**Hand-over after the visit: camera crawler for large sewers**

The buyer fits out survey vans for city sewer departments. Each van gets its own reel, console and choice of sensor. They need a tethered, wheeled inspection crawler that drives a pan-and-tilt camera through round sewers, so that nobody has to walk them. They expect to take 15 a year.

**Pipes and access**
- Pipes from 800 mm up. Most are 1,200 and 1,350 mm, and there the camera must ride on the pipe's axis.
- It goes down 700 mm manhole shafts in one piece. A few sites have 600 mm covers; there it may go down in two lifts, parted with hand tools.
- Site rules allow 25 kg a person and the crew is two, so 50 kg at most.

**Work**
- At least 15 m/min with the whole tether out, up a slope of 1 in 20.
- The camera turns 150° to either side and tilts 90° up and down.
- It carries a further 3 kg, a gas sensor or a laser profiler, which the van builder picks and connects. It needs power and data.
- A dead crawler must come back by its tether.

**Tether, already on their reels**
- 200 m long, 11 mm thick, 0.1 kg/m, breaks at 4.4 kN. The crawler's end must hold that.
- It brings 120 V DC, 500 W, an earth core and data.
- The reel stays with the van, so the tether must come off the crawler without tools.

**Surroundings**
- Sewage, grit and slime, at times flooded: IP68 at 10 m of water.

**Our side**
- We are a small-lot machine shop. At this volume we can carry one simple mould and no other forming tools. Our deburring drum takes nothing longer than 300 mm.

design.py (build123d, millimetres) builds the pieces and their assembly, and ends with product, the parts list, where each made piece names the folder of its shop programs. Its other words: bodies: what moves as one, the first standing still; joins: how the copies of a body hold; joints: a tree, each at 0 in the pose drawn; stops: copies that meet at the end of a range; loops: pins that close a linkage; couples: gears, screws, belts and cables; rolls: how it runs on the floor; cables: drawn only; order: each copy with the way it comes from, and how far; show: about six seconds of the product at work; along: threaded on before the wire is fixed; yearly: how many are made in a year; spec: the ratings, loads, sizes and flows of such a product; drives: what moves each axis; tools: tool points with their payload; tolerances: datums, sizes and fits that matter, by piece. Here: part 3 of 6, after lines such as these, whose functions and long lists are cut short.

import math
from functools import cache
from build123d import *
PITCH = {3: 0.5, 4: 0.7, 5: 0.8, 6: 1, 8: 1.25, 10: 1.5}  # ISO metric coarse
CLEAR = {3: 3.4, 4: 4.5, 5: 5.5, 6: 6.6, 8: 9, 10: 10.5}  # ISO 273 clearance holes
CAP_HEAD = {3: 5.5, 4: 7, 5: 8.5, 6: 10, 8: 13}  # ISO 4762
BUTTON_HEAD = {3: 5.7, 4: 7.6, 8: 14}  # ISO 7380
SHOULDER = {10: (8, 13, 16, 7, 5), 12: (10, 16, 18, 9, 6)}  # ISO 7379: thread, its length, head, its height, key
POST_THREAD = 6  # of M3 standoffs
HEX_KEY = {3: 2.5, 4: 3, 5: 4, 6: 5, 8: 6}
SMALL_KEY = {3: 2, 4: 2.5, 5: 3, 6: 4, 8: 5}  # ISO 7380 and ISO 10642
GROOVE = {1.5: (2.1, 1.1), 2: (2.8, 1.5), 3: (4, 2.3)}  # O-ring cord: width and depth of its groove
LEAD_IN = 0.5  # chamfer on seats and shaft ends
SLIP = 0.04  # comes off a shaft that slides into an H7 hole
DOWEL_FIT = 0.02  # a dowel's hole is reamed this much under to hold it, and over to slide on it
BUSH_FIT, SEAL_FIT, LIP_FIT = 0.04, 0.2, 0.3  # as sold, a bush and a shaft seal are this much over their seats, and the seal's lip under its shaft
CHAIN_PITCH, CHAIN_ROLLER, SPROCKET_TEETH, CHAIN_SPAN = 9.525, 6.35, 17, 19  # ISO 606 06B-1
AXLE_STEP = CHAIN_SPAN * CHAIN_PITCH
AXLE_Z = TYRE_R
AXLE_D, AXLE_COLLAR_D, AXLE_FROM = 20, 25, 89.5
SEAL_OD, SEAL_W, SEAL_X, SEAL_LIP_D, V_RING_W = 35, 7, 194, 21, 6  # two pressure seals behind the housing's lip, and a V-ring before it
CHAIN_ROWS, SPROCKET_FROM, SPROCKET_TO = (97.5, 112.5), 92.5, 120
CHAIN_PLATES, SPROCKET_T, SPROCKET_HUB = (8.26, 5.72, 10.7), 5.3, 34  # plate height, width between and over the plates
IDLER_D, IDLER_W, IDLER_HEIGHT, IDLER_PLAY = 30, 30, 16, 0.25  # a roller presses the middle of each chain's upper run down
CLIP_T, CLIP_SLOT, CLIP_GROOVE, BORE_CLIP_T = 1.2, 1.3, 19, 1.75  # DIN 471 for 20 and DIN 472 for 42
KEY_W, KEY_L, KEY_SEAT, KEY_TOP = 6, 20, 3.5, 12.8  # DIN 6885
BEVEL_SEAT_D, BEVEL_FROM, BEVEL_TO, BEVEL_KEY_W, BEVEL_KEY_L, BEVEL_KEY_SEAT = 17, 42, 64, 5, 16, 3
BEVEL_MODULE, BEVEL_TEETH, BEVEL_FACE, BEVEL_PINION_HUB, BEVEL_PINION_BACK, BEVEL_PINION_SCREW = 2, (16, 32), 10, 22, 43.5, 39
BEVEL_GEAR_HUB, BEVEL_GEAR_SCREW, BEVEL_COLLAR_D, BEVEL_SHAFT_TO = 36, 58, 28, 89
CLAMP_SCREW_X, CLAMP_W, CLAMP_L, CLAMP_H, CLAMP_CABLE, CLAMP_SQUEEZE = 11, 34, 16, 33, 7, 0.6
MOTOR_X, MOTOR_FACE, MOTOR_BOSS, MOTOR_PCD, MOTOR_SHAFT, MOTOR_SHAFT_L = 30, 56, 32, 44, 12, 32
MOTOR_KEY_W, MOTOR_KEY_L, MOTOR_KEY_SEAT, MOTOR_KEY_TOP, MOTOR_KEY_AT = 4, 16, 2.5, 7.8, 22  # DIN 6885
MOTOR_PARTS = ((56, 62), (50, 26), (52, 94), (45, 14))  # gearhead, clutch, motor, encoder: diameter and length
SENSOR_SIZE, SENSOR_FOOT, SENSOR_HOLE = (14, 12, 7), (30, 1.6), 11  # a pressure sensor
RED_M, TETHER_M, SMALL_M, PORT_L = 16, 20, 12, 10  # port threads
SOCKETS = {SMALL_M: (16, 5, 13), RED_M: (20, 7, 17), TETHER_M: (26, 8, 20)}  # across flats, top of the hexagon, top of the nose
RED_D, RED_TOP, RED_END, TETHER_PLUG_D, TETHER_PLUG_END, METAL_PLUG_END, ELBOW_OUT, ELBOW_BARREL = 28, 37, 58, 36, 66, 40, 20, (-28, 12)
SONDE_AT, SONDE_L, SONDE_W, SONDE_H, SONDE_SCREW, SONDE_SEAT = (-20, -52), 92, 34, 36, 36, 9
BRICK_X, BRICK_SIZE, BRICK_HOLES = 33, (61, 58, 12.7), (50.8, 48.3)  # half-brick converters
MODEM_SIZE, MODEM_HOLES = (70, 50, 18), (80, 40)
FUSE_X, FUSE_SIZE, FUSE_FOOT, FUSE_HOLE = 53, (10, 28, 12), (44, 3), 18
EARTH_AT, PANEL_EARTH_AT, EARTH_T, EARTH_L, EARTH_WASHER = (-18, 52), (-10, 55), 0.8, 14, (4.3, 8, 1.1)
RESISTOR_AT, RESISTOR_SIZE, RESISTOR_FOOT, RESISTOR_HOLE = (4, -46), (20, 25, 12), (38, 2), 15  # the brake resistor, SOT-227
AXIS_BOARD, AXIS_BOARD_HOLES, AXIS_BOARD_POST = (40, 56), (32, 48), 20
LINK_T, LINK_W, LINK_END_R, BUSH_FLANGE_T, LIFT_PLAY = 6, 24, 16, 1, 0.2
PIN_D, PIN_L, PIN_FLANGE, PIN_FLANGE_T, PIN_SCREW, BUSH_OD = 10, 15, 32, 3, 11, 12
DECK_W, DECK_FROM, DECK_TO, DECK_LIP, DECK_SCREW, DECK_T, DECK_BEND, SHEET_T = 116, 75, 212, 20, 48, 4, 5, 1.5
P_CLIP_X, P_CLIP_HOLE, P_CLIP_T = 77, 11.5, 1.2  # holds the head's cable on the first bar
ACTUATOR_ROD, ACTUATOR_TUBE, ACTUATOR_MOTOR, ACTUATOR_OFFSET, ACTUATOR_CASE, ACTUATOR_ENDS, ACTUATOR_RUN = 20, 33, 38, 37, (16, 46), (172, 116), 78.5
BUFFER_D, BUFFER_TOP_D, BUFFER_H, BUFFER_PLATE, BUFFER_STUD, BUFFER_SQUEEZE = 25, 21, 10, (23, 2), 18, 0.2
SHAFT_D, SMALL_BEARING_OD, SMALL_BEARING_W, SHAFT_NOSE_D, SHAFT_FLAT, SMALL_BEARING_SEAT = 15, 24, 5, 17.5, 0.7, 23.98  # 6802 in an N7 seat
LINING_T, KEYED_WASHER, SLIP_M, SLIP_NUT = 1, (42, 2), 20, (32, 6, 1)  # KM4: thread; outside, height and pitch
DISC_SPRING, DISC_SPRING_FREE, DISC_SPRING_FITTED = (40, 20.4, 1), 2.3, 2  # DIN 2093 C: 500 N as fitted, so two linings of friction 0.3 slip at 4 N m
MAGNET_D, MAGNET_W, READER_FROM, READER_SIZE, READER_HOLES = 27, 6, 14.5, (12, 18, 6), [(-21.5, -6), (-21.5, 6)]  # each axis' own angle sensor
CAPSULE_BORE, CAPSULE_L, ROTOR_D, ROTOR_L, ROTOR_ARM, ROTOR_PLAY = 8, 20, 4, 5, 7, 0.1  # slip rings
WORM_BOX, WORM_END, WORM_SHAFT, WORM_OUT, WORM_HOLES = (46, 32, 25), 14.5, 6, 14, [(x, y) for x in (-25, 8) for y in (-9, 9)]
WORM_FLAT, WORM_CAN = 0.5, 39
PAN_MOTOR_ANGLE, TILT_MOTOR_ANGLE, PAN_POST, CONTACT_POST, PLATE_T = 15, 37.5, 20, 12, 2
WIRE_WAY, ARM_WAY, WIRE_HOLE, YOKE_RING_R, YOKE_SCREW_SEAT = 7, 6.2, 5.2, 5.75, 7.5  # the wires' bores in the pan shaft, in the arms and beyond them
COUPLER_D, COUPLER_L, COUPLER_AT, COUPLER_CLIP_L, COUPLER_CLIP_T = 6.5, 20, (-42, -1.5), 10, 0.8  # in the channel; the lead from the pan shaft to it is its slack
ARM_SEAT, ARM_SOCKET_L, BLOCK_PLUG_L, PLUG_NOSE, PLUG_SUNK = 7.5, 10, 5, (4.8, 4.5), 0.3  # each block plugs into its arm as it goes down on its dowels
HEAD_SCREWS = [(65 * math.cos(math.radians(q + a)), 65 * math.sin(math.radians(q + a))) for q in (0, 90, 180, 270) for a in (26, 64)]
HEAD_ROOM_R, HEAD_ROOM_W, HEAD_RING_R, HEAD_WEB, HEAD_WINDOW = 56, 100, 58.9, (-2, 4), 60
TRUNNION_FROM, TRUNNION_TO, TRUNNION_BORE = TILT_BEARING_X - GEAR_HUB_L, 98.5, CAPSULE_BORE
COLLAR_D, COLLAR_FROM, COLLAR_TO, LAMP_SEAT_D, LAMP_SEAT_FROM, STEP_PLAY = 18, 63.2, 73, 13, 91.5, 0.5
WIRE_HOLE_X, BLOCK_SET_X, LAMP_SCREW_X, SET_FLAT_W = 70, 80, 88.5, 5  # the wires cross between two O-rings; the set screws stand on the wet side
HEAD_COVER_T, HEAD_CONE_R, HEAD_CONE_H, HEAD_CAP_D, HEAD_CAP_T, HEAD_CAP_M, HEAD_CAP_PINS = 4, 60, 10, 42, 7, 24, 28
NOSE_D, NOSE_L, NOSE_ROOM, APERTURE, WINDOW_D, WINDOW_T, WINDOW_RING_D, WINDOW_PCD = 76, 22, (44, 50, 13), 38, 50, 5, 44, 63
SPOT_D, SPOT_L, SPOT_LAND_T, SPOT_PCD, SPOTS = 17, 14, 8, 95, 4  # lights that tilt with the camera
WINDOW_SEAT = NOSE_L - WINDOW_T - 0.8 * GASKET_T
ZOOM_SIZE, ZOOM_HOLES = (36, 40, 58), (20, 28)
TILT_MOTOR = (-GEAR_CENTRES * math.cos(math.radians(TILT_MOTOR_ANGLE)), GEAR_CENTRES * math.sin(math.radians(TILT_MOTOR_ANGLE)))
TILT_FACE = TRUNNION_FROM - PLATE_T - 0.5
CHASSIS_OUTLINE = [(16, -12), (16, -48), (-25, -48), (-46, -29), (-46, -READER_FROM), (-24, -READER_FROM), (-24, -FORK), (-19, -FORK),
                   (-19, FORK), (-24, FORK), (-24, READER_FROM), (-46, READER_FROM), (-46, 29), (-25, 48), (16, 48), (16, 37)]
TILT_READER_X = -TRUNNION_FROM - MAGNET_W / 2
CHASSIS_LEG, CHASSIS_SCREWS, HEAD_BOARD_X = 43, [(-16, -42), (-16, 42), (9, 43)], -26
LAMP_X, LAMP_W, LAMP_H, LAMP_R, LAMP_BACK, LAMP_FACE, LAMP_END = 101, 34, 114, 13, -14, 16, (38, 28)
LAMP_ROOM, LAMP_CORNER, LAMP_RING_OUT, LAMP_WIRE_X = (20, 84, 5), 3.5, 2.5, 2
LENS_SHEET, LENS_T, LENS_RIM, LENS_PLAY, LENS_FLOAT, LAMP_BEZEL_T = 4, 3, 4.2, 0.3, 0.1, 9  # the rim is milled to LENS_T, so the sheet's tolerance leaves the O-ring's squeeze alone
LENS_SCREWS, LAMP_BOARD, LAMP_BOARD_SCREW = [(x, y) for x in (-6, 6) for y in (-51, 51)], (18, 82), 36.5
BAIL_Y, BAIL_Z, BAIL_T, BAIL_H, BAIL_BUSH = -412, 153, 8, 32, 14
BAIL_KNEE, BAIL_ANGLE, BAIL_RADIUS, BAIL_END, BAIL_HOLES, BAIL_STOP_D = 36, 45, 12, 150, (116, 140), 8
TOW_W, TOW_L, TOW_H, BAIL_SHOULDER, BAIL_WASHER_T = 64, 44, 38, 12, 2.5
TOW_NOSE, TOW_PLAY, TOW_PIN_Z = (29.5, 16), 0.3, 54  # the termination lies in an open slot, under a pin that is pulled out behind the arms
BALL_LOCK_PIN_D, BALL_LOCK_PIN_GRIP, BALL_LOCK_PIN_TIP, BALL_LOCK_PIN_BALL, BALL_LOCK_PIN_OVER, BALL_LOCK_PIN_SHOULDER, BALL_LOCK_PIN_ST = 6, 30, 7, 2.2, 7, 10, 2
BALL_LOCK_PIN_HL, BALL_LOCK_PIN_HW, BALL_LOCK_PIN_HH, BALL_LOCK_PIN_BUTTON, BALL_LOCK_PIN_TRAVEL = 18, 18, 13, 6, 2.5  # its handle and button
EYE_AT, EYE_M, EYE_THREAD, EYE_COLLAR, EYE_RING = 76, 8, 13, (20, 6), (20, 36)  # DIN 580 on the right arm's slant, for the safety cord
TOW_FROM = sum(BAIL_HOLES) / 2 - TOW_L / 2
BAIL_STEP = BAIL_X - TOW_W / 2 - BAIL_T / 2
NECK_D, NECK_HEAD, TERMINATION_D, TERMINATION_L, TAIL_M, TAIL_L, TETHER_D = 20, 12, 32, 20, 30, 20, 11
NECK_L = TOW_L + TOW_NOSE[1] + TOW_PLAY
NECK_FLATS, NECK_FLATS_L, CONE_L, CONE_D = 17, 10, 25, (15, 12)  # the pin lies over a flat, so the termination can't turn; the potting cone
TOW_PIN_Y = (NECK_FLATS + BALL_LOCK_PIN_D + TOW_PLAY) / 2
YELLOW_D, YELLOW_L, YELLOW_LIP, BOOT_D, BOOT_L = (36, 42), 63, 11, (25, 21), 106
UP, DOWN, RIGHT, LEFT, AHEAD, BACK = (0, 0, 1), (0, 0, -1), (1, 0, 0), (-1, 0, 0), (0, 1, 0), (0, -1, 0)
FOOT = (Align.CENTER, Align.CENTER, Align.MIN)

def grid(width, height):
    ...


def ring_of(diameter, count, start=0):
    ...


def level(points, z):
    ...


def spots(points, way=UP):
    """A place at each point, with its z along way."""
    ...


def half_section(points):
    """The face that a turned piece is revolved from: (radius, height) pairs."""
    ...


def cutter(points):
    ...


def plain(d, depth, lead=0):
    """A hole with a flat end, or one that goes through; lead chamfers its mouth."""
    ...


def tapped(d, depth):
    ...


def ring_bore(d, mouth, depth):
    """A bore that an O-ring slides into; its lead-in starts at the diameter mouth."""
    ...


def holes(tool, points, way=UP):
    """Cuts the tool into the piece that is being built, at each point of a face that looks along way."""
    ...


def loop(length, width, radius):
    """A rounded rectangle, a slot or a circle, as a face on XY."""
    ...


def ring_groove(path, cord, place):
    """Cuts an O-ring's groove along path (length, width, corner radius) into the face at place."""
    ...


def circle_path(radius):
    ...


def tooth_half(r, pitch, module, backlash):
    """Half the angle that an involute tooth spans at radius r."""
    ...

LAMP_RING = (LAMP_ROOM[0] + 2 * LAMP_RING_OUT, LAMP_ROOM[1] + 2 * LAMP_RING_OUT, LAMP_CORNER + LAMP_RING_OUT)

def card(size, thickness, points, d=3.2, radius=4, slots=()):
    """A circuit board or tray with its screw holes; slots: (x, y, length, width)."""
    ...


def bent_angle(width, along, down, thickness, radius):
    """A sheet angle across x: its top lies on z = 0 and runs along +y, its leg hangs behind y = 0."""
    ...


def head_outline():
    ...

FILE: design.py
@cache
def make_head_bezel():
    with BuildPart() as bezel:
        extrude(head_outline(), HEAD_COVER_T)
        Cylinder((SPOT_PCD + SPOT_D) / 2 + 1, SPOT_LAND_T, align=FOOT)
        Cylinder(NOSE_D / 2, NOSE_L, align=FOOT)
        holes(plain(SMALL_M, SPOT_LAND_T), level(ring_of(SPOT_PCD, SPOTS, 45), SPOT_LAND_T))
        with BuildSketch():
            RectangleRounded(*NOSE_ROOM[:2], 6)
        extrude(amount=NOSE_ROOM[2], mode=Mode.SUBTRACT)
        holes(plain(WINDOW_D + 0.4, NOSE_L - WINDOW_SEAT), [(0, 0, NOSE_L)])
        holes(plain(APERTURE, NOSE_L), [(0, 0, NOSE_L)])
        ring_groove(circle_path(WINDOW_RING_D / 2), 2, Pos(0, 0, WINDOW_SEAT))
        holes(tapped(3, 7.5), level(ring_of(WINDOW_PCD, 4), NOSE_L))
        holes(plain(CLEAR[3], HEAD_COVER_T), level(HEAD_SCREWS, HEAD_COVER_T))
    return bezel.part


@cache
def make_window_ring():
    with BuildPart() as ring:
        with BuildSketch():
            Circle(NOSE_D / 2 - 1)
            Circle(APERTURE / 2 + 2, mode=Mode.SUBTRACT)
            with Locations(*ring_of(WINDOW_PCD, 4)):
                Circle(CLEAR[3] / 2, mode=Mode.SUBTRACT)
        extrude(amount=PLATE_T)
    return ring.part


def chassis_holes():
    """Holes of the head chassis: (diameter, points) in its base, and in its leg as (back from the web, up)."""
    base = [(CLEAR[3], CHASSIS_SCREWS + grid(*ZOOM_HOLES) + [(HEAD_BOARD_X + x, y) for x, y in grid(*AXIS_BOARD_HOLES)] + [(TILT_READER_X + y, x) for x, y in READER_HOLES])]
    back, up = HEAD_WEB[0] - TILT_MOTOR[0], TILT_MOTOR[1]
    return base, [(11, [(back, up)]), (CLEAR[3], [(back + y, up + x) for x, y in WORM_HOLES])]


@cache
def make_head_chassis():
    """Its base lies on the shell's web at z = 0; its leg carries the tilt motor."""
    (_, low), (_, high), bend = CHASSIS_OUTLINE[0], CHASSIS_OUTLINE[-1], TILT_FACE - PLATE_T
    base, leg = chassis_holes()
    with BuildPart() as chassis:
        with BuildSketch():
            Polygon(*CHASSIS_OUTLINE, (bend, high), (bend, low), align=None)
        extrude(amount=PLATE_T)
        with Locations(Location(Plane(origin=(TILT_FACE, (low + high) / 2, PLATE_T), x_dir=BACK, z_dir=DOWN))):
            add(bent_angle(high - low, PLATE_T + 1, CHASSIS_LEG - PLATE_T, PLATE_T, PLATE_T))
        for d, points in base:
            holes(plain(d, PLATE_T), level(points, PLATE_T))
        for d, points in leg:
            holes(plain(d, PLATE_T), [(TILT_FACE + PLATE_T, up, back) for back, up in points], RIGHT)
    return chassis.part


def lamp_outline():
    with BuildSketch(mode=Mode.PRIVATE) as outline:
        Rectangle(LAMP_W, LAMP_H - LAMP_END[1])
        with Locations(*[(0, s * (LAMP_H - LAMP_END[1]) / 2) for s in (-1, 1)]):
            RectangleRounded(*LAMP_END, LAMP_R)
        fillet([v for v in outline.vertices() if abs(abs(v.X) - LAMP_W / 2) < 0.01], 8.5)
    return outline.sketch


@cache
def make_lamp_body():
    """z points forward; the trunnion enters from -x."""
    floor, seat, step = LAMP_FACE - LAMP_ROOM[2], SHAFT_D + DOWEL_FIT, LAMP_SEAT_FROM + STEP_PLAY - LAMP_X
    with BuildPart() as lamp:
        with BuildSketch(Plane.XY.offset(LAMP_BACK)):
            add(lamp_outline())
        extrude(amount=LAMP_FACE - LAMP_BACK)
        chamfer(lamp.edges().group_by(Axis.Z)[0], 2)
        with BuildSketch(Plane.XY.offset(floor)):
            RectangleRounded(*LAMP_ROOM[:2], LAMP_CORNER)
        extrude(amount=LAMP_ROOM[2], mode=Mode.SUBTRACT)
        ring_groove(LAMP_RING, 2, Pos(0, 0, LAMP_FACE))
        holes(tapped(3, 8), level(LENS_SCREWS, LAMP_FACE) + [(0, s * LAMP_BOARD_SCREW, floor) for s in (-1, 1)])
        holes(plain(seat, LAMP_W / 2 + step, LEAD_IN), [(-LAMP_W / 2, 0, 0)], LEFT)
        holes(ring_bore(LAMP_SEAT_D, seat, TRUNNION_TO - LAMP_SEAT_FROM), [(step, 0, 0)], LEFT)
        holes(plain(TRUNNION_BORE, LAMP_W / 2 + 8), [(-LAMP_W / 2, 0, 0)], LEFT)
        holes(plain(WIRE_HOLE, floor), [(LAMP_WIRE_X, 0, floor)])
        holes(plain(4, -LAMP_BACK), [(LAMP_SCREW_X - LAMP_X, 0, LAMP_BACK)], DOWN)
    return lamp.part


def round_lamp_room(by):
    return loop(LAMP_ROOM[0] + 2 * by, LAMP_ROOM[1] + 2 * by, LAMP_CORNER + by)


@cache
def make_lamp_lens():
    with BuildPart() as lens:
        extrude(round_lamp_room(LENS_RIM), LENS_T, dir=UP)
        extrude(round_lamp_room(-2 * LENS_PLAY), LENS_SHEET, dir=UP)
    return lens.part


@cache
def make_lamp_bezel():
    """Stiff enough to press the lens onto its O-ring between the screws at its ends."""
    with BuildPart() as bezel:
        extrude(lamp_outline(), LAMP_BEZEL_T)
        holes(plain(CLEAR[3], LAMP_BEZEL_T), level(LENS_SCREWS, LAMP_BEZEL_T))
        extrude(round_lamp_room(0), LAMP_BEZEL_T, dir=UP, mode=Mode.SUBTRACT)
        extrude(round_lamp_room(LENS_RIM + LENS_PLAY), LENS_T + LENS_FLOAT, dir=UP, mode=Mode.SUBTRACT)
    return bezel.part


# ================================================================ bail and termination
BAIL_TURN = BAIL_T / 2 * math.tan(math.radians(BAIL_ANGLE / 2))
EYE_SEAT = Pos(EYE_AT, 0, (EYE_AT - BAIL_KNEE - BAIL_TURN) * math.tan(math.radians(BAIL_ANGLE))) * Rot(0, 180 - BAIL_ANGLE, 0)


@cache
def make_bail_arm():
    """x runs back from the pivot, y across the bar, z inward from its outer face."""
    run, turn = BAIL_STEP / math.tan(math.radians(BAIL_ANGLE)), BAIL_TURN
    outer = [(-BAIL_H / 2, 0), (BAIL_KNEE + turn, 0), (BAIL_KNEE + run + turn, BAIL_STEP), (BAIL_END, BAIL_STEP)]
    inner = [(-BAIL_H / 2, BAIL_T), (BAIL_KNEE - turn, BAIL_T), (BAIL_KNEE + run - turn, BAIL_STEP + BAIL_T), (BAIL_END, BAIL_STEP + BAIL_T)]
    with BuildPart() as arm:
        with BuildSketch(Plane.XZ) as plan:
            Polygon(*outer, *inner[::-1], align=None)
            for corners, radius in (((inner[1], outer[2]), BAIL_RADIUS), ((outer[1], inner[2]), BAIL_RADIUS + BAIL_T)):
                fillet([v for v in plan.vertices() if any(math.dist((v.X, v.Y), c) < 0.01 for c in corners)], radius)
        extrude(amount=BAIL_H / 2, both=True)
        fillet(arm.edges().filter_by(Axis.Z).group_by(Axis.X)[0], BAIL_H / 2 - 0.5)
        fillet(arm.edges().filter_by(Axis.Z).group_by(Axis.X)[-1], 5)
        holes(plain(10.2, BAIL_T), [(0, 0, 0)], DOWN)
        holes(plain(CLEAR[8], BAIL_T), [(x, 0, BAIL_STEP) for x in BAIL_HOLES], DOWN)
    return arm.part


@cache
def make_tapped_bail_arm():
    with BuildPart() as arm:
        add(make_bail_arm())
        with Locations(EYE_SEAT):
            add(plain(EYE_M, BAIL_T), mode=Mode.SUBTRACT)
    return arm.part


@cache
def make_tow_block():
    """z runs back along the tether."""
    with BuildPart() as block:
        with BuildSketch():
            RectangleRounded(TOW_W, TOW_H, 3)
        extrude(amount=TOW_L)
        with BuildSketch():
            RectangleRounded(TOW_NOSE[0], TOW_H, 1)
        extrude(amount=TOW_L + TOW_NOSE[1])
        with BuildSketch():
            with Locations((0, TOW_H / 2)):
                SlotCenterToCenter(TOW_H, NECK_D + TOW_PLAY, rotation=90)
        extrude(amount=NECK_L, mode=Mode.SUBTRACT)
        holes(plain(BALL_LOCK_PIN_D + 0.1, TOW_NOSE[0]), [(-TOW_NOSE[0] / 2, TOW_PIN_Y, TOW_PIN_Z)], LEFT)
        for s in (-1, 1):
            holes(tapped(8, 14.5), [(s * TOW_W / 2, 0, x - TOW_FROM) for x in BAIL_HOLES], (s, 0, 0))
    return block.part


@cache
def make_termination():
    """Its head pulls on the tow block's front, z = 0. The tether's aramid is potted into the cone in the head."""
    neck, body, tail, bore = NECK_D / 2, TERMINATION_D / 2, TAIL_M / 2, CONE_D[1] / 2
    front, back, end = -NECK_HEAD, NECK_L + TERMINATION_L, NECK_L + TERMINATION_L + TAIL_L
    with BuildPart() as tube:
        revolve(half_section([(CONE_D[0] / 2, front), (body - 1, front), (body, front + 1), (body, 0), (neck, 0), (neck, NECK_L), (body, NECK_L), (body, back),
                              (tail - 1.1, back), (tail - 1.1, back + 3), (tail, back + 3), (tail, end - 1), (tail - 1, end), (bore, end), (bore, front + CONE_L)]), Axis.Z)
        with Locations(*[(0, s * (NECK_FLATS / 2 + 2), TOW_PIN_Z) for s in (-1, 1)]):
            Box(NECK_D, 4, NECK_FLATS_L, mode=Mode.SUBTRACT)
    return tube.part


@cache
def make_tether_sleeve():
    (front, rear), thread, lip = [d / 2 for d in YELLOW_D], TAIL_M / 2, BOOT_D[0] / 2 + 0.2
    with BuildPart() as sleeve:
        revolve(half_section([(thread, 0), (front - 1, 0), (front, 1), (rear, 30), (rear, YELLOW_L - 2), (rear - 2, YELLOW_L), (lip, YELLOW_L), (lip, YELLOW_L - YELLOW_LIP),
                              (thread - 0.8, YELLOW_L - YELLOW_LIP), (thread - 0.8, TAIL_L + 4), (thread, TAIL_L + 4)]), Axis.Z)
    return sleeve.part


# ================================================================ standard parts
def socket_screw(outline, key, top, depth):
    with BuildPart() as screw:
        revolve(half_section(outline), Axis.Z)
        with BuildSketch(Plane.XY.offset(top)):
            RegularPolygon(key / 2, 6, major_radius=False)
        extrude(amount=-depth, mode=Mode.SUBTRACT)
    return screw.part


def tip(d, length):
    return [(0, -length), (0.4 * d, -length), (d / 2, 0.1 * d - length)]


@cache
def make_cap_screw(d, length):
    r = CAP_HEAD[d] / 2
    return socket_screw([*tip(d, length), (d / 2, 0), (r, 0), (r, 0.9 * d), (r - 0.08 * d, d), (0, d)], HEX_KEY[d], d, 0.55 * d)


@cache
def make_button_screw(d, length):
    r, k = BUTTON_HEAD[d] / 2, 0.55 * d
    return socket_screw([*tip(d, length), (d / 2, 0), (r, 0), (r, 0.15 * k), (0.9 * r, 0.42 * k), (0.7 * r, 0.75 * k), (0.45 * r, k), (0, k)], SMALL_KEY[d], k, 0.6 * k)


@cache
def make_countersunk_screw(d, length):
    return socket_screw([*tip(d, length), (d / 2, -0.62 * d), (1.12 * d, 0), (0, 0)], SMALL_KEY[d], 0, 0.44 * d)


@cache
def make_set_screw(d, length):
    return socket_screw([*tip(d, length), (d / 2, 0), (0, 0)], d / 2, 0, d / 2)

def nut(d, flats, height, collar=0):
    with BuildPart() as body:
        with BuildSketch():
            RegularPolygon(flats / 2, 6, major_radius=False)
        extrude(amount=height)
        corner = 0.1 * flats
        revolve(half_section([(0, 0), (flats / 2 - 0.1, 0), (flats / 2 + corner, corner), (flats / 2 + corner, height - corner), (flats / 2 - 0.1, height), (0, height)]), Axis.Z, mode=Mode.INTERSECT)
        if collar:
            revolve(half_section([(0, height), (0.47 * flats, height), (0.4 * flats, collar), (0, collar)]), Axis.Z)
        Cylinder(d / 2, 2 * flats, mode=Mode.SUBTRACT)
    return body.part


@cache
def make_lock_nut():
    return nut(8, 13, 6.8, 9.2)


@cache
def make_standoff_nut():
    return nut(3, 5.5, 2.4)


@cache
def make_pivot_nut():
    return nut(10, 16, 8.4)


@cache
def make_slip_nut():
    """DIN 981 KM4."""
    outside, height, _ = SLIP_NUT
    with BuildPart() as body:
        Cylinder(outside / 2, height, align=FOOT)
        with PolarLocations(outside / 2, 4, 45):
            Box(4, 4, height, align=FOOT, mode=Mode.SUBTRACT)
        holes(plain(SLIP_M, height), [(0, 0, height)])
    return body.part


@cache
def make_ring(bore, outside, width, broken=0):
    """A washer, a disc, or one ring of a bearing; the edges at the diameter broken are chamfered."""
    with BuildPart() as ring:
        revolve(half_section([(bore / 2, 0), (outside / 2, 0), (outside / 2, width), (bore / 2, width)]), Axis.Z)
        if broken:
            chamfer([e for e in ring.edges().filter_by(GeomType.CIRCLE) if abs(2 * e.radius - broken) < 0.01], 0.3)
    return ring.part


@cache
def make_dowel(d, length):
    with BuildPart() as pin:
        Cylinder(d / 2, length, align=FOOT)
        chamfer(pin.edges().filter_by(GeomType.CIRCLE), d / 10)
    return pin.part


@cache
def make_key(width, length):
    with BuildPart() as key:
        with BuildSketch():
            SlotOverall(length, width)
        extrude(amount=width)
    return key.part


@cache
def make_o_ring(bore, cord):
    with BuildPart() as ring:
        Torus((bore + cord) / 2, cord / 2)
    return ring.part


@cache
def make_cord_ring(path, cord):
    """An O-ring as it lies in a groove that isn't round."""
    way = loop(*path).outer_wire()
    with BuildPart() as ring:
        with BuildSketch(Plane(origin=way @ 0, z_dir=way % 0)):
            Circle(cord / 2)
        sweep(path=way)
    return ring.part


@cache
def make_shaft_seal(d, outside, width):
    """A pressure seal in the sizes of DIN 3760; its open side looks along z."""
    r, room = (d - LIP_FIT) / 2, (outside + SEAL_FIT - d + LIP_FIT) / 2
    case = [(0.93, 0), (1, 0.1), (1, 0.9), (0.93, 1), (0.76, 1), (0.72, 0.95), (0.72, 0.28)]
    lips = [(0.3, 0.28), (0.25, 0.42), (0.4, 0.6), (0.36, 0.88), (0.23, 0.95), (0, 0.72), (0.2, 0.28), (0, 0.1), (0, 0.04), (0.22, 0)]
    with BuildPart() as seal:
        revolve(half_section([(r + a * room, b * width) for a, b in case + lips]), Axis.Z)
    return seal.part


@cache
def make_double_seal(d, outside, width):
    """A pressure seal with a sprung lip to each side."""
    r, room = (d - LIP_FIT) / 2, (outside + SEAL_FIT - d + LIP_FIT) / 2
    half = [(1, 0.9), (0.93, 1), (0.76, 1), (0.72, 0.62), (0.32, 0.62), (0.4, 0.75), (0.36, 0.92), (0.2, 0.96), (0, 0.8), (0.18, 0.55)]
    with BuildPart() as seal:
        revolve(half_section([(r + a * room, b * width) for a, b in half + [(a, 1 - b) for a, b in half[::-1]]]), Axis.Z)
    return seal.part


@cache
def make_v_ring():
    """Its lip presses on z = 0."""
    section = [(0, V_RING_W), (0, 1.6), (3.6, -0.3), (4.1, 0.1), (1.4, 2.2), (4, 2.8), (4, V_RING_W - 1.5), (2.5, V_RING_W)]
    with BuildPart() as ring:
        revolve(half_section([((AXLE_D - LIP_FIT) / 2 + a, z) for a, z in section]), Axis.Z)
    return ring.part


@cache
def make_shaft_circlip(groove, thickness, lug, back):
    """DIN 471; the lugs point to -y."""
    r = groove / 2
    with BuildPart() as clip:
        with BuildSketch():
            with Locations((0, 0.2 * back)):
                Circle(r + 0.8 * back)
            with Locations((0, -r)):
                Rectangle(2.9 * lug, 2 * lug)
            Circle(r + lug, mode=Mode.INTERSECT)
            Circle(r, mode=Mode.SUBTRACT)
            with Locations((0, -r)):
                Rectangle(0.9 * lug, 3 * lug, mode=Mode.SUBTRACT)
            with Locations(*[(s * 0.95 * lug, -r - 0.33 * lug) for s in (-1, 1)]):
                Circle(lug / 4.5, mode=Mode.SUBTRACT)
        extrude(amount=thickness)
    return clip.part


@cache
def make_bore_circlip():
    """DIN 472 for 42."""
    r, lug, back, gap = 22.25, 5.9, 4.1, 7.1
    with BuildPart() as clip:
        with BuildSketch():
            Circle(r)
            with Locations((0, -0.2 * back)):
                Circle(r - 0.8 * back, mode=Mode.SUBTRACT)
            with Locations((0, -r)):
                Rectangle(2.5 * gap, 2 * lug)
            Circle(r, mode=Mode.INTERSECT)
            with Locations((0, -r)):
                Rectangle(gap, 3 * lug, mode=Mode.SUBTRACT)
            with Locations(*[(s * 0.85 * gap, 0.65 * lug - r) for s in (-1, 1)]):
                Circle(1.25, mode=Mode.SUBTRACT)
        extrude(amount=BORE_CLIP_T)
    return clip.part


@cache
def make_flanged_bush(d, length):
    """Its flange stands on z = 0."""
    r, end = (d + BUSH_FIT) / 2, BUSH_FLANGE_T - length
    with BuildPart() as bush:
        revolve(half_section([(r, end), (r + 0.55, end), (r + 1, end + 0.8), (r + 1, 0), (d / 2 + 4, 0), (d / 2 + 4, BUSH_FLANGE_T), (r, BUSH_FLANGE_T)]), Axis.Z)
    return bush.part


@cache
def make_shoulder_screw(d, length):
    """ISO 7379; the shoulder's seat is z = 0."""
    m, thread, head, height, key = SHOULDER[d]
    neck, top = m / 2 - 0.7 * PITCH[m], length + height
    return socket_screw([*tip(m, thread), (m / 2, -2.8), (neck, -2.8), (neck, 0), (d / 2, 0), (d / 2, length), (head / 2, length), (head / 2, top - 0.6), (head / 2 - 0.6, top), (0, top)], key, top, 0.6 * height)


@cache
def make_standoff(length):
    with BuildPart() as post:
        with BuildSketch():
            RegularPolygon(5.5 / 2, 6, major_radius=False)
        extrude(amount=length)
        revolve(half_section([*tip(3, POST_THREAD), (1.5, 0), (0, 0)]), Axis.Z)
        holes(plain(3, POST_THREAD), [(0, 0, length)])
    return post.part


@cache
def make_disc_spring():
    """As fitted, lower than DISC_SPRING_FREE; its outer edge stands on z = 0."""
    (outside, inside, t), high = DISC_SPRING, DISC_SPRING_FITTED
    with BuildPart() as disc:
        revolve(half_section([(outside / 2, 0), (outside / 2, t), (inside / 2, high), (inside / 2, high - t)]), Axis.Z)
    return disc.part


@cache
def make_p_clip():
    """The cable runs along y over the origin; the screw is at +x."""
    r, t, width = CLAMP_CABLE / 2, P_CLIP_T, 10
    with BuildPart() as clip:
        with BuildSketch(Plane.XZ):
            Rectangle(P_CLIP_HOLE + width / 2, 2 * t, align=(Align.MIN, Align.MIN))
            with Locations((0, r + t)):
                Circle(r + t)
                Circle(r, mode=Mode.SUBTRACT)
        extrude(amount=width / 2, both=True)
        fillet(clip.edges().filter_by(Axis.Z).group_by(Axis.X)[-1], 4)
        holes(plain(4.4, 2 * t), [(P_CLIP_HOLE, 0, 2 * t)])
    return clip.part


@cache
def make_coupler_clip():
    """It sticks on z = 0; the coupler lies along x and snaps in from above."""
    r, t = COUPLER_D / 2, COUPLER_CLIP_T
    with BuildPart() as clip:
        with BuildSketch(Plane.YZ):
            Rectangle(2 * (r + t), t + 0.2, align=(Align.CENTER, Align.MIN))
            with Locations((0, r + t)):
                Circle(r + t)
                Circle(r - 0.05, mode=Mode.SUBTRACT)
                Rectangle(0.9 * COUPLER_D, COUPLER_D, align=(Align.CENTER, Align.MIN), mode=Mode.SUBTRACT)
        extrude(amount=COUPLER_CLIP_L / 2, both=True)
    return clip.part


@cache
def make_buffer():
    """Rubber, bonded round the stud's plate; it stands on z = 0."""
    r, (plate, t) = BUFFER_D / 2, BUFFER_PLATE
    with BuildPart() as pad:
        revolve(half_section([(0, t), (plate / 2, t), (plate / 2, 0), (r, 0), (r, t), (BUFFER_TOP_D / 2, BUFFER_H), (0, BUFFER_H)]), Axis.Z)
    return pad.part


@cache
def make_buffer_stud():
    plate, t = BUFFER_PLATE
    with BuildPart() as stud:
        revolve(half_section([*tip(6, BUFFER_STUD), (3, 0), (plate / 2, 0), (plate / 2, t), (0, t)]), Axis.Z)
    return stud.part


@cache
def make_ball_lock_pin_pin():
    up, down = (Align.CENTER, Align.CENTER, Align.MIN), (Align.CENTER, Align.CENTER, Align.MAX)
    with BuildPart() as pin:
        Cylinder(BALL_LOCK_PIN_D / 2, BALL_LOCK_PIN_GRIP + BALL_LOCK_PIN_TIP, align=down)
        chamfer(pin.edges().sort_by(Axis.Z)[0], 0.15 * BALL_LOCK_PIN_D)
        Cylinder(BALL_LOCK_PIN_SHOULDER / 2, BALL_LOCK_PIN_ST, align=up)
        Cylinder(BALL_LOCK_PIN_D / 2, BALL_LOCK_PIN_ST + BALL_LOCK_PIN_HH / 2, align=up)  # the stem, fast in the handle
        side = BALL_LOCK_PIN_OVER / 2 - BALL_LOCK_PIN_BALL / 2
        with Locations((side, 0, -BALL_LOCK_PIN_GRIP - BALL_LOCK_PIN_BALL / 2), (-side, 0, -BALL_LOCK_PIN_GRIP - BALL_LOCK_PIN_BALL / 2)):
            Sphere(BALL_LOCK_PIN_BALL / 2)
    return pin.part


@cache
def make_ball_lock_pin_handle():
    with BuildPart() as handle:
        with BuildSketch(Plane.XY.offset(BALL_LOCK_PIN_ST)):
            RectangleRounded(BALL_LOCK_PIN_HL, BALL_LOCK_PIN_HW, BALL_LOCK_PIN_HW / 2 - 0.01)
        extrude(amount=BALL_LOCK_PIN_HH)
        fillet(handle.faces().sort_by(Axis.Z)[-1].edges() + handle.faces().sort_by(Axis.Z)[0].edges(), 1.5)
        with Locations((0, 0, BALL_LOCK_PIN_ST)):
            Cylinder(BALL_LOCK_PIN_D / 2, BALL_LOCK_PIN_HH, mode=Mode.SUBTRACT)
        with Locations((0, 0, BALL_LOCK_PIN_ST + BALL_LOCK_PIN_HH)):  # the button's pocket
            Cylinder(BALL_LOCK_PIN_BUTTON / 2 + 0.15, 2 * (BALL_LOCK_PIN_TRAVEL + 2.2), mode=Mode.SUBTRACT)
    return handle.part


@cache
def make_ball_lock_pin_button():
    with BuildPart() as button:
        with Locations((0, 0, BALL_LOCK_PIN_ST + BALL_LOCK_PIN_HH - 2)):
            Cylinder(BALL_LOCK_PIN_BUTTON / 2, BALL_LOCK_PIN_TRAVEL + 3, align=(Align.CENTER, Align.CENTER, Align.MIN))
        fillet(button.edges().sort_by(Axis.Z)[-1], 0.6)
    return button.part


@cache
def make_eye_bolt():
    """DIN 580; its collar stands on z = 0, and its ring in XZ."""
    (collar, high), (inside, outside) = EYE_COLLAR, EYE_RING
    with BuildPart() as bolt:
        revolve(half_section([*tip(EYE_M, EYE_THREAD), (EYE_M / 2, 0), (collar / 2, 0), (collar / 2, high / 2), (collar / 4, high), (0, high)]), Axis.Z)
        with Locations((0, 0, outside / 2 + 0.1)):
            Torus((inside + outside) / 4, (outside - inside) / 4, rotation=(90, 0, 0))
    return bolt.part


@cache
def make_termination_potting():
    """The cone that holds the tether's aramid; its wide end is z = 0."""
    with BuildPart() as resin:
        revolve(half_section([(TETHER_D / 2, 0), ((CONE_D[0] - SLIP) / 2, 0), ((CONE_D[1] - SLIP) / 2, CONE_L), (TETHER_D / 2, CONE_L)]), Axis.Z)
    return resin.part


# ================================================================ bought drive parts
SPROCKET_R = CHAIN_PITCH / 2 / math.sin(math.pi / SPROCKET_TEETH)


@cache
def make_sprocket():
    """For two simplex chains; a tooth gap points to -y, and the keyway to +y."""
    seat, flank, half = 0.505 * CHAIN_ROLLER, 0.12 * CHAIN_ROLLER * (SPROCKET_TEETH + 2), math.radians(70 - 45 / SPROCKET_TEETH)
    tips, length = SPROCKET_R + 0.3 * CHAIN_ROLLER, SPROCKET_TO - SPROCKET_FROM
    start = Vector(seat * math.sin(half), SPROCKET_R - seat * math.cos(half))
    centre = start + Vector(math.sin(half), -math.cos(half)) * flank
    middle, end = [centre + (start - centre).rotate(Axis.Z, -a) for a in (9, 18)]
    other = lambda p: (-p.X, p.Y)
    with BuildSketch(mode=Mode.PRIVATE) as gap:
        with BuildLine():
            ThreePointArc(other(start), (0, SPROCKET_R - seat), start)
            ThreePointArc(start, middle, end)
            Line(end, other(end))
            ThreePointArc(other(end), other(middle), other(start))
        make_face()
    with BuildPart() as sprocket:
        Cylinder(SPROCKET_HUB / 2, length, align=FOOT)
        with BuildSketch(*[Plane.XY.offset(row - SPROCKET_FROM - SPROCKET_T / 2) for row in CHAIN_ROWS]):
            Circle(tips)
            with PolarLocations(0, SPROCKET_TEETH, 180):
                add(gap.sketch, mode=Mode.SUBTRACT)
        extrude(amount=SPROCKET_T)
        holes(plain(AXLE_D, length), [(0, 0, length)])
        with Locations((0, KEY_TOP / 2, 0)):
            Box(KEY_W, KEY_TOP, length, align=FOOT, mode=Mode.SUBTRACT)
    return sprocket.part


def chain_way(out):
    """The left half of a chain's pitch line, or of a line so far outside it: from the middle of the lower run round the sprocket to under the idler."""
    middle, wheel, idler = AXLE_STEP / 2, SPROCKET_R + out, (IDLER_D + CHAIN_PLATES[0]) / 2 - out
    dip = math.degrees(math.asin((wheel + idler) / math.hypot(middle, IDLER_HEIGHT)) - math.atan2(IDLER_HEIGHT, middle))
    with BuildLine(mode=Mode.PRIVATE) as way:
        Line((middle, -wheel), (0, -wheel))
        wrap = CenterArc((0, 0), wheel, 270, -180 - dip)
        under = CenterArc((middle, IDLER_HEIGHT), idler, 270 - dip, dip)
        Line(wrap @ 1, under @ 0)
    return way.wire()


@cache
def make_chain():
    """It runs round the origin and x = AXLE_STEP, and under its idler."""
    (plate, inside, outside), middle = CHAIN_PLATES, Plane.YZ.offset(AXLE_STEP / 2)
    seated = [Vector(0, -SPROCKET_R).rotate(Axis.Z, -k * 360 / SPROCKET_TEETH) for k in range(SPROCKET_TEETH // 2 + 2)]
    way, steps = chain_way(0), range(CHAIN_SPAN // 2)
    from_idler = lambda length: way @ (length / way.length if (way @ 0).Y > (way @ 1).Y else 1 - length / way.length)
    half = seated + [Vector((k + 1) * CHAIN_PITCH, -SPROCKET_R) for k in steps] + [from_idler((k + 0.5) * CHAIN_PITCH) for k in steps]
    outer, inner = [Face(Wire([*line.edges(), *line.mirror(middle).edges()])) for line in (chain_way(plate / 2), chain_way(-plate / 2))]
    with BuildPart() as chain:
        for z in (inside / 2, -outside / 2):
            extrude(Pos(0, 0, z) * (outer - inner), (outside - inside) / 2, dir=UP)
        with Locations(*half, *[(AXLE_STEP - p.X, p.Y) for p in half]):
            Cylinder(CHAIN_ROLLER / 2, inside)
    return chain.part


def bevel(teeth, mate, front, back, hub, bore):
    """The cone's apex is the origin and the hub lies along +z; a tooth points to +x."""
    cone, r = math.atan2(teeth, mate), BEVEL_MODULE * teeth / 2
    small, virtual = 1 - BEVEL_FACE * math.sin(cone) / r, r / math.cos(cone)
    on_back = lambda up, across=0: Vector(r + up * math.cos(cone), across, r / math.tan(cone) - up * math.sin(cone))
    flank = []
    for up in (-1.8, -0.6, -0.2, 0.2, 0.6, 1):
        radius = virtual + up * BEVEL_MODULE
        half = tooth_half(radius, virtual, BEVEL_MODULE, 0.2)
        flank.append((radius * math.cos(half) - virtual, radius * math.sin(half)))
    section = [on_back(up, across) for up, across in flank] + [on_back(up, -across) for up, across in flank[::-1]]
    tooth = Solid.make_loft([Wire.make_polygon([p * k for p in section]) for k in (0.995, small + 0.01)], ruled=True)
    root, heel = on_back(-1.25 * BEVEL_MODULE), on_back(-2.5 * BEVEL_MODULE)
    rim = [(0, front), (heel.X * small, front), (root.X * small, root.Z * small), (root.X, root.Z), (heel.X, heel.Z)]
    with BuildPart() as gear:
        revolve(half_section(rim + [(hub / 2, heel.Z + 0.5), (hub / 2, back), (0, back)]), Axis.Z)
        with PolarLocations(0, teeth):
            add(tooth)
        holes(plain(bore, back), [(0, 0, back)])
    return gear.part


@cache
def make_bevel_gear():
    with BuildPart() as gear:
        add(bevel(*BEVEL_TEETH[::-1], BEVEL_FROM - MOTOR_X, BEVEL_TO - MOTOR_X, BEVEL_GEAR_HUB, BEVEL_SEAT_D), rotation=(0, 0, 180 / BEVEL_TEETH[1]))
        holes(plain(5, BEVEL_GEAR_HUB / 2), [(0, BEVEL_GEAR_HUB / 2, BEVEL_GEAR_SCREW - MOTOR_X)], AHEAD)  # its screw bears on the key
        with Locations((0, BEVEL_SEAT_D / 2, 0)):
            Box(BEVEL_KEY_W, 2 * 2.3, BEVEL_TO, align=FOOT, mode=Mode.SUBTRACT)  # keyway, DIN 6885
    return gear.part


@cache
def make_bevel_pinion():
    """Its keyway points to +x; the screw that sets its mesh points to +y."""
    with BuildPart() as pinion:
        add(bevel(*BEVEL_TEETH, MOTOR_FACE - MOTOR_SHAFT_L, BEVEL_PINION_BACK, BEVEL_PINION_HUB, MOTOR_SHAFT))
        holes(plain(5, BEVEL_PINION_HUB / 2 - 4), [(0, BEVEL_PINION_HUB / 2, BEVEL_PINION_SCREW)], AHEAD)
        with Locations((MOTOR_KEY_TOP / 2, 0, 0)):
            Box(MOTOR_KEY_TOP, MOTOR_KEY_W, BEVEL_PINION_BACK, align=FOOT, mode=Mode.SUBTRACT)  # keyway, DIN 6885
    return pinion.part


@cache
def make_drive_motor():
    """Gearhead, clutch, motor and encoder, behind the mounting face z = 0."""
    outline, z = [(0, 2), (MOTOR_BOSS / 2, 2), (MOTOR_BOSS / 2, 0)], 0
    for d, length in MOTOR_PARTS:
        outline += [(d / 2, z), (d / 2, z - length)]
        z -= length
    with BuildPart() as motor:
        revolve(half_section(outline + [(0, z)]), Axis.Z)
        holes(plain(MOTOR_SHAFT + 0.1, 22), [(0, 0, 2)])
        holes(plain(5, 11), level(ring_of(MOTOR_PCD, 4, 45), 0))
    return motor.part


def motor_shaft(d, inside, out):
    return half_section([(0, -inside), (d / 2, -inside), (d / 2, out - 0.4), (d / 2 - 0.4, out), (0, out)])


@cache
def make_drive_motor_shaft():
    """Its keyway looks along +y."""
    with BuildPart() as shaft:
        revolve(motor_shaft(MOTOR_SHAFT, 19.8, MOTOR_SHAFT_L), Axis.Z)
        with BuildSketch(Plane(origin=(0, MOTOR_SHAFT / 2 - MOTOR_KEY_SEAT, MOTOR_KEY_AT), x_dir=UP, z_dir=AHEAD)):
            SlotOverall(MOTOR_KEY_L, MOTOR_KEY_W)
        extrude(amount=MOTOR_SHAFT, mode=Mode.SUBTRACT)
    return shaft.part


@cache
def make_worm_motor():
    """The mounting face is z = 0; motor and encoder lie toward -x."""
    length, width, height = WORM_BOX
    with BuildPart() as motor:
        with BuildSketch():
            with Locations((WORM_END - length / 2, 0)):
                RectangleRounded(length, width, 3)
        extrude(amount=-height)
        Cylinder(5, 0.8, align=FOOT)
        with Locations(*spots([(WORM_END - length, 0, -height / 2)], LEFT)):
            add(cutter([(0, 0), (12.2, 0), (12.2, 31), (7, 31), (7, 33), (11, 33), (11, WORM_CAN), (0, WORM_CAN)]))
        holes(plain(WORM_SHAFT + 0.1, height), [(0, 0, 0.8)])
        holes(plain(3, 5), level(WORM_HOLES, 0))
    return motor.part


@cache
def make_worm_motor_shaft():
    """Its flat looks along +x."""
    with BuildPart() as shaft:
        revolve(motor_shaft(WORM_SHAFT, WORM_BOX[2] - 1, WORM_OUT), Axis.Z)
        with Locations((WORM_SHAFT - WORM_FLAT, 0, 3)):
            Box(WORM_SHAFT, WORM_SHAFT, WORM_OUT, align=FOOT, mode=Mode.SUBTRACT)
    return shaft.part


@cache
def make_actuator():
    """Its tail pin is the x axis; the motor lies toward +y."""
    (start, end), (tube_end, motor_end) = ACTUATOR_CASE, ACTUATOR_ENDS
    with BuildPart() as case:
        with BuildSketch(Plane.XY.offset(start)):
            with Locations((0, ACTUATOR_OFFSET / 2 + 1.5)):
                SlotOverall(ACTUATOR_OFFSET + ACTUATOR_MOTOR + 1, ACTUATOR_MOTOR + 2, rotation=90)
        extrude(amount=end - start)
        revolve(half_section([(0, -10), (ACTUATOR_ROD / 2, -10), (ACTUATOR_ROD / 2, start + 1), (ACTUATOR_TUBE / 2, start + 1), (ACTUATOR_TUBE / 2, tube_end - 2), (ACTUATOR_TUBE / 2 - 2, tube_end), (0, tube_end)]), Axis.Z)
        with Locations((0, ACTUATOR_OFFSET, end)):
            Cylinder(ACTUATOR_MOTOR / 2, motor_end - end, align=FOOT)
        holes(plain(ACTUATOR_ROD + 0.1, tube_end - end), [(0, 0, tube_end)])
        holes(plain(BUSH_OD, 2 * ACTUATOR_ROD), [(ACTUATOR_ROD, 0, 0)], RIGHT)
    return case.part


@cache
def make_actuator_rod():
    """Its pin is the x axis."""
    r, length = ACTUATOR_ROD / 2, 150
    with BuildPart() as rod:
        revolve(half_section([(0, -length), (r, -length), (r, 9), (r - 1, 10), (0, 10)]), Axis.Z)
        holes(plain(BUSH_OD, 2 * ACTUATOR_ROD), [(ACTUATOR_ROD, 0, 0)], RIGHT)
    return rod.part


# ================================================================ bought electrical parts; fittings stand on z = 0 with their thread below
def fitting(m, flats, hexagon, outline):
    with BuildPart() as body:
        with BuildSketch():
            RegularPolygon(flats / 2, 6, major_radius=False)
        extrude(amount=hexagon)
        revolve(half_section([(0, -PORT_L), (m / 2 - 0.8, -PORT_L), (m / 2, 0.8 - PORT_L), (m / 2, hexagon), *outline]), Axis.Z)
    return body.part


@cache
def make_socket(m):
    flats, hexagon, nose = SOCKETS[m]
    return fitting(m, flats, hexagon, [(m / 2, nose), (0, nose)])


@cache
def make_valve():
    flats, hexagon, _ = SOCKETS[SMALL_M]
    return fitting(SMALL_M, flats, hexagon, [(5, hexagon), (5, 13), (4, 14), (0, 14)])


@cache
def make_rear_camera():
    flats, hexagon, _ = SOCKETS[RED_M]
    return fitting(RED_M, flats, hexagon, [(12, hexagon + 1), (12, 53), (10.5, 55), (8, 55), (8, 53), (0, 53)])


@cache
def make_spot():
    flats = SOCKETS[SMALL_M][0]
    with BuildPart() as spot:
        revolve(half_section([(0, -PORT_L), (SMALL_M / 2 - 0.8, -PORT_L), (SMALL_M / 2, 0.8 - PORT_L), (SMALL_M / 2, 0), (SPOT_D / 2, 0), (SPOT_D / 2, SPOT_L - 1), (SPOT_D / 2 - 1, SPOT_L),
                              (flats / 2 - 2, SPOT_L), (flats / 2 - 2.5, SPOT_L - 1.5), (0, SPOT_L - 1.5)]), Axis.Z)
    return spot.part


def plug(m, outline, flutes=None):
    """A coupling nut on a socket's nose, with what follows it; flutes: (radius, top) of its grip."""
    _, hexagon, nose = SOCKETS[m]
    with BuildPart() as body:
        revolve(half_section([(m / 2, nose), (m / 2, hexagon + 0.5), *outline, (outline[-1][0], nose)]), Axis.Z)
        if flutes:
            holes(plain(flutes[0] / 4, 0.6 * flutes[1]), level(ring_of(2.1 * flutes[0], 10, 9), flutes[1]))
    return body.part


@cache
def make_locking_sleeve():
    r, low = RED_D / 2, SOCKETS[RED_M][1] + 0.5
    return plug(RED_M, [(r - 1, low), (r, low + 1), (r, RED_TOP - 3), (r - 3, RED_TOP), (7.5, RED_TOP)], (r, RED_TOP))


@cache
def make_rubber_plug():
    nose = SOCKETS[RED_M][2]
    with BuildPart() as body:
        revolve(half_section([(0, nose), (7.5, nose), (7.5, RED_TOP + 6), (5, RED_END), (0, RED_END)]), Axis.Z)
    return body.part


@cache
def make_tether_plug():
    r, low = TETHER_PLUG_D / 2, SOCKETS[TETHER_M][1] + 0.5
    return plug(TETHER_M, [(r - 1, low), (r, low + 1), (r, 38), (12, 42), (11, 50), (7, TETHER_PLUG_END), (0, TETHER_PLUG_END)], (r, 42))


@cache
def make_metal_plug():
    low = SOCKETS[SMALL_M][1] + 0.5
    return plug(SMALL_M, [(8, low), (8, 20), (6.5, 21), (6.5, 33), (5, METAL_PLUG_END), (0, METAL_PLUG_END)], (8, 21))


@cache
def make_dummy_plug():
    low = SOCKETS[SMALL_M][1] + 0.5
    return plug(SMALL_M, [(8, low), (8, 26), (7, 27), (0, 27)], (8, 27))


@cache
def make_yellow_cap():
    low = SOCKETS[SMALL_M][1] + 0.5
    return plug(SMALL_M, [(9, low), (9, 22), (15, 26), (15, 46), (12, 50), (0, 50)], (15, 50))


@cache
def make_elbow_plug():
    """Its barrel runs along y."""
    low, (start, end) = SOCKETS[SMALL_M][1] + 0.5, ELBOW_BARREL
    with BuildPart() as body:
        add(plug(SMALL_M, [(8, low), (8, 14), (4.5, 15), (4.5, ELBOW_OUT), (0, ELBOW_OUT)]))
        with Locations(*spots([(0, 0, ELBOW_OUT)], AHEAD)):
            add(cutter([(0, start), (3, start), (5.5, start + 10), (5.5, end - 5), (3, end), (0, end)]))
    return body.part


@cache
def make_sonde():
    with BuildPart() as sonde:
        with BuildSketch(Plane.XZ):
            with BuildLine():
                shoulder = 0.7 * SONDE_H
                Polyline((-SONDE_L / 2, shoulder), (-SONDE_L / 2, 0), (SONDE_L / 2, 0), (SONDE_L / 2, shoulder))
                ThreePointArc((SONDE_L / 2, shoulder), (0, SONDE_H), (-SONDE_L / 2, shoulder))
            make_face()
        extrude(amount=SONDE_W / 2, both=True)
        fillet([e for e in sonde.edges() if e.center().Z > 1], 4)
        seats = [(s * SONDE_SCREW, 0, SONDE_H) for s in (-1, 1)]
        holes(plain(CLEAR[4], SONDE_H), seats)
        holes(plain(8, SONDE_H - SONDE_SEAT), seats)
    return sonde.part


@cache
def make_converter():
    return card(BRICK_SIZE[:2], BRICK_SIZE[2], grid(*BRICK_HOLES), CLEAR[3], 2)


@cache
def make_modem():
    with BuildPart() as modem:
        add(card((MODEM_HOLES[0] + 8, MODEM_SIZE[1] + 2), SHEET_T, grid(*MODEM_HOLES), CLEAR[3], 2))
        Box(*MODEM_SIZE, align=FOOT)
    return modem.part


@cache
def make_fuse_holder():
    """A covered holder with its fuse; the terminals are on top."""
    with BuildPart() as holder:
        add(card((FUSE_SIZE[0], FUSE_FOOT[0]), FUSE_FOOT[1], [(0, s * FUSE_HOLE) for s in (-1, 1)], CLEAR[3], 2))
        Box(*FUSE_SIZE, align=FOOT)
    return holder.part


def footed(size, foot, hole):
    """A body on a foot that has a screw hole toward each end of x."""
    with BuildPart() as body:
        add(card((foot[0], size[1]), foot[1], [(s * hole, 0) for s in (-1, 1)], CLEAR[3], 2))
        Box(*size, align=FOOT)
    return body.part


@cache
def make_pressure_sensor():
    return footed(SENSOR_SIZE, SENSOR_FOOT, SENSOR_HOLE)


@cache
def make_brake_resistor():
    return footed(RESISTOR_SIZE, RESISTOR_FOOT, RESISTOR_HOLE)


@cache
def make_angle_magnet():
    """Its screw lies toward +x."""
    with BuildPart() as ring:
        add(make_ring(SHAFT_D, MAGNET_D, MAGNET_W))
        holes(plain(3, MAGNET_D / 2), [(MAGNET_D / 2, 0, MAGNET_W / 2)], RIGHT)
    return ring.part


@cache
def make_angle_sensor():
    """The origin is the magnet's middle, seen along z."""
    with BuildPart() as sensor:
        with BuildSketch():
            with Locations((-READER_FROM - READER_SIZE[0] / 2, 0)):
                RectangleRounded(*READER_SIZE[:2], 1)
        extrude(amount=READER_SIZE[2])
        holes(plain(3, 5), level(READER_HOLES, 0), DOWN)
    return sensor.part


def vented_barrel(d, length):
    """It lies below z = 0, with a flat that lets the gas by."""
    with BuildPart() as barrel:
        revolve(half_section([(0, 0), (d / 2, 0), (d / 2, 0.4 - length), (d / 2 - 0.4, -length), (0, -length)]), Axis.Z)
        with Locations((0, d / 2, 0)):
            Box(d, 1.2, 3 * length, mode=Mode.SUBTRACT)
    return barrel.part


@cache
def make_slip_ring():
    with BuildPart() as capsule:
        add(vented_barrel(CAPSULE_BORE - 0.1, CAPSULE_L))
        holes(plain(ROTOR_D + 0.1, CAPSULE_L - 4), [(0, 0, 0)])
    return capsule.part


@cache
def make_slip_ring_rotor():
    """Its leads leave through the arm, along +x."""
    with BuildPart() as rotor:
        with Locations((0, 0, 4.1 - CAPSULE_L)):
            Cylinder(ROTOR_D / 2, CAPSULE_L + ROTOR_L - 4.1, align=FOOT)
        with Locations((ROTOR_ARM / 2, 0, ROTOR_L - ROTOR_D)):
            Box(ROTOR_ARM, ROTOR_D, ROTOR_D, align=FOOT)
    return rotor.part


@cache
def make_lead_coupler():
    return make_dowel(COUPLER_D, COUPLER_L)


@cache
def make_arm_socket():
    with BuildPart() as socket:
        add(vented_barrel(ARM_SEAT - 0.1, ARM_SOCKET_L))
        holes(plain(PLUG_NOSE[0] + 0.2, PLUG_NOSE[1], 0.2), [(0, 0, 0)])
    return socket.part


@cache
def make_block_plug():
    d, length = PLUG_NOSE
    with BuildPart() as body:
        add(vented_barrel(ARM_SEAT - 0.1, BLOCK_PLUG_L))
        revolve(half_section([(0, 0), (d / 2, 0), (d / 2, length - 0.4), (d / 2 - 0.4, length), (0, length)]), Axis.Z)
    return body.part


@cache
def make_earth_terminal():
    """The wire leaves along +x."""
    palm, tube, bore, barrel = 4, 2.1, 1.3, 7
    with BuildPart() as lug:
        with BuildSketch():
            Circle(palm)
            Polygon((0, -palm), (palm, -palm), (EARTH_L - barrel + 1, -1), (EARTH_L - barrel + 1, 1), (palm, palm), (0, palm), align=None)
            Circle(2.15, mode=Mode.SUBTRACT)
        extrude(amount=EARTH_T)
        with Locations(*spots([(EARTH_L - barrel, 0, tube + 0.05)], RIGHT)):
            Cylinder(tube, barrel, align=FOOT)
        holes(plain(2 * bore, barrel - 1.5), [(EARTH_L, 0, tube + 0.05)], RIGHT)
    return lug.part


@cache
def make_zoom_camera():
    """Its back is z = 0."""
    width, height, length = ZOOM_SIZE
    with BuildPart() as camera:
        with BuildSketch():
            RectangleRounded(width, height, 3)
        extrude(amount=length - 14)
        Cylinder(width / 2 - 1, length, align=FOOT)
        holes(plain(width - 8, 2, 1), [(0, 0, length)])
        holes(plain(3, 5), level(grid(*ZOOM_HOLES), 0), DOWN)
    return camera.part


@cache
def make_tether_boot():
    """z = 0 is the yellow sleeve's front; the sleeve's lip holds its collar."""
    bore, collar, (root, end), lip = TETHER_D / 2, TAIL_M / 2 - 1, [d / 2 for d in BOOT_D], YELLOW_L - YELLOW_LIP
    with BuildPart() as boot:
        revolve(half_section([(bore, TAIL_L), (collar, TAIL_L), (collar, lip), (root, lip), (root, YELLOW_L), (end, YELLOW_L + BOOT_L - 3), (end - 3, YELLOW_L + BOOT_L), (bore, YELLOW_L + BOOT_L)]), Axis.Z)
    return boot.part


# ================================================================ where the copies stand, and the order in which they go together
PIECES, PLACES, BODIES, JOINS, ORDER = {}, {}, {"frame": []}, [], []
SCREWS = {"Cap": "ISO4762", "Button": "ISO7380", "Countersunk": "ISO10642", "Set": "ISO4026"}
FLIP = Rot(180, 0, 0)


def frame(origin, x=RIGHT, z=UP):
    return Location(Plane(origin=origin, x_dir=x, z_dir=z))


def point(place, at=(0, 0, 0)):
    return [round(v, 3) for v in (place * Pos(*at)).position]


def heading(place, way=UP):
    return [round(v, 5) for v in (place * Pos(*way)).position - place.position]


def copy(piece, place, body):
    PLACES.setdefault(piece, []).append(place)
    name = f"{piece}-{len(PLACES[piece])}"
    BODIES.setdefault(body, []).append(name)
    return name


class Stage:
    """What is built together on the bench. Copies come along their own z, unless a way is given in their coordinates."""

    def __init__(self, name, body="frame"):
        self.name, self.body, self.steps = name, body, []

    def step(self, names, place, travel, way=UP, path=None):
        moves = {"path": [heading(place, move) for move in path]} if path else {"from": heading(place, way), "travel": travel} if travel else {}
        self.steps.append({"put": names, **moves})
        return names

    def put(self, piece, place, travel=0, way=UP, path=None, body=None, press=None):
        name, = self.step([copy(piece, place, body or self.body)], place, travel, way, path)
        if press:
            JOINS.append([name, press, "press"])
        return name

    def many(self, piece, places, travel):
        return self.step([copy(piece, place, self.body) for place in places], places[0], travel)

    def unit(self, parts, travel=0, way=UP):
        """The parts of one bought unit: (piece, place, body) each."""
        return self.step([copy(*part) for part in parts], parts[0][1], travel, way)

    def lay(self, piece, place, how="opened"):
        name = copy(piece, place, self.body)
        self.steps.append({"put": [name], "in_place": how})
        return name

    def pot(self, piece, place, *within):
        resin = self.lay(piece, place, "poured")
        JOINS.extend([resin, other, "glue"] for other in within)

    def ring(self, piece, mount, cord, at=(0, 0)):
        """An O-ring in the groove of a face."""
        return self.put(piece, mount * Pos(*at, -GROOVE[cord][1] / 2), 10)

    def screws(self, kind, d, length, place, points, way=UP, dry=False):
        """They are set with medium thread lock, but dry in lock nuts, in the earth's thread, and beside acrylic, which it would craze."""
        piece = f"{kind} screw M{d}x{length}" + ", thread lock" * (not dry)
        PIECES[piece] = {"bought": f"{SCREWS[kind]} M{d}x{length}", "material": "stainless steel A4", "finish": "stainless steel"}
        return self.many(piece, [place * spot for spot in spots(points, way)], length + 2)

    def bearing(self, size, place, bodies, travel=0, way=UP, path=None):
        """Gives its inner and its outer ring."""
        return self.step([copy(f"Bearing {size} {ring} ring", place, body) for ring, body in zip(("inner", "outer"), bodies)], place, travel, way, path)

    def footed(self, piece, place, foot, hole):
        self.put(piece, place, 20)
        self.screws("Button", 3, 6, place, [(s * hole, 0, foot[1]) for s in (-1, 1)])

    def earth(self, place):
        """A ring terminal on a bare face, locked by a serrated washer."""
        self.put("Earth terminal", place, 20)
        self.put("Earth washer", place * Pos(0, 0, EARTH_T), 20)
        self.screws("Button", 4, 6, place, [(0, 0, EARTH_T + EARTH_WASHER[2])], dry=True)

    def take(self, other, place, travel=0, way=UP, path=None):
        ORDER.append({"group": other.name, "steps": other.steps})
        self.step(["@" + other.name], place, travel, way, path)


WORLD = Location()
SIDES = {"right": frame((0, 0, AXLE_Z), AHEAD, RIGHT), "left": frame((0, 0, AXLE_Z), BACK, LEFT)}
SIGNS = {"right": 1, "left": -1}
main = Stage("crawler")


def key_place(axle_at, floor, z):
    return axle_at * frame((0, floor, z), UP, AHEAD)


def red_plug(place):
    main.step([copy(piece, place, "frame") for piece in ("Locking sleeve", "Rubber plug")], place, 0, path=[(0, 0, 70), (0, 150, 0)])
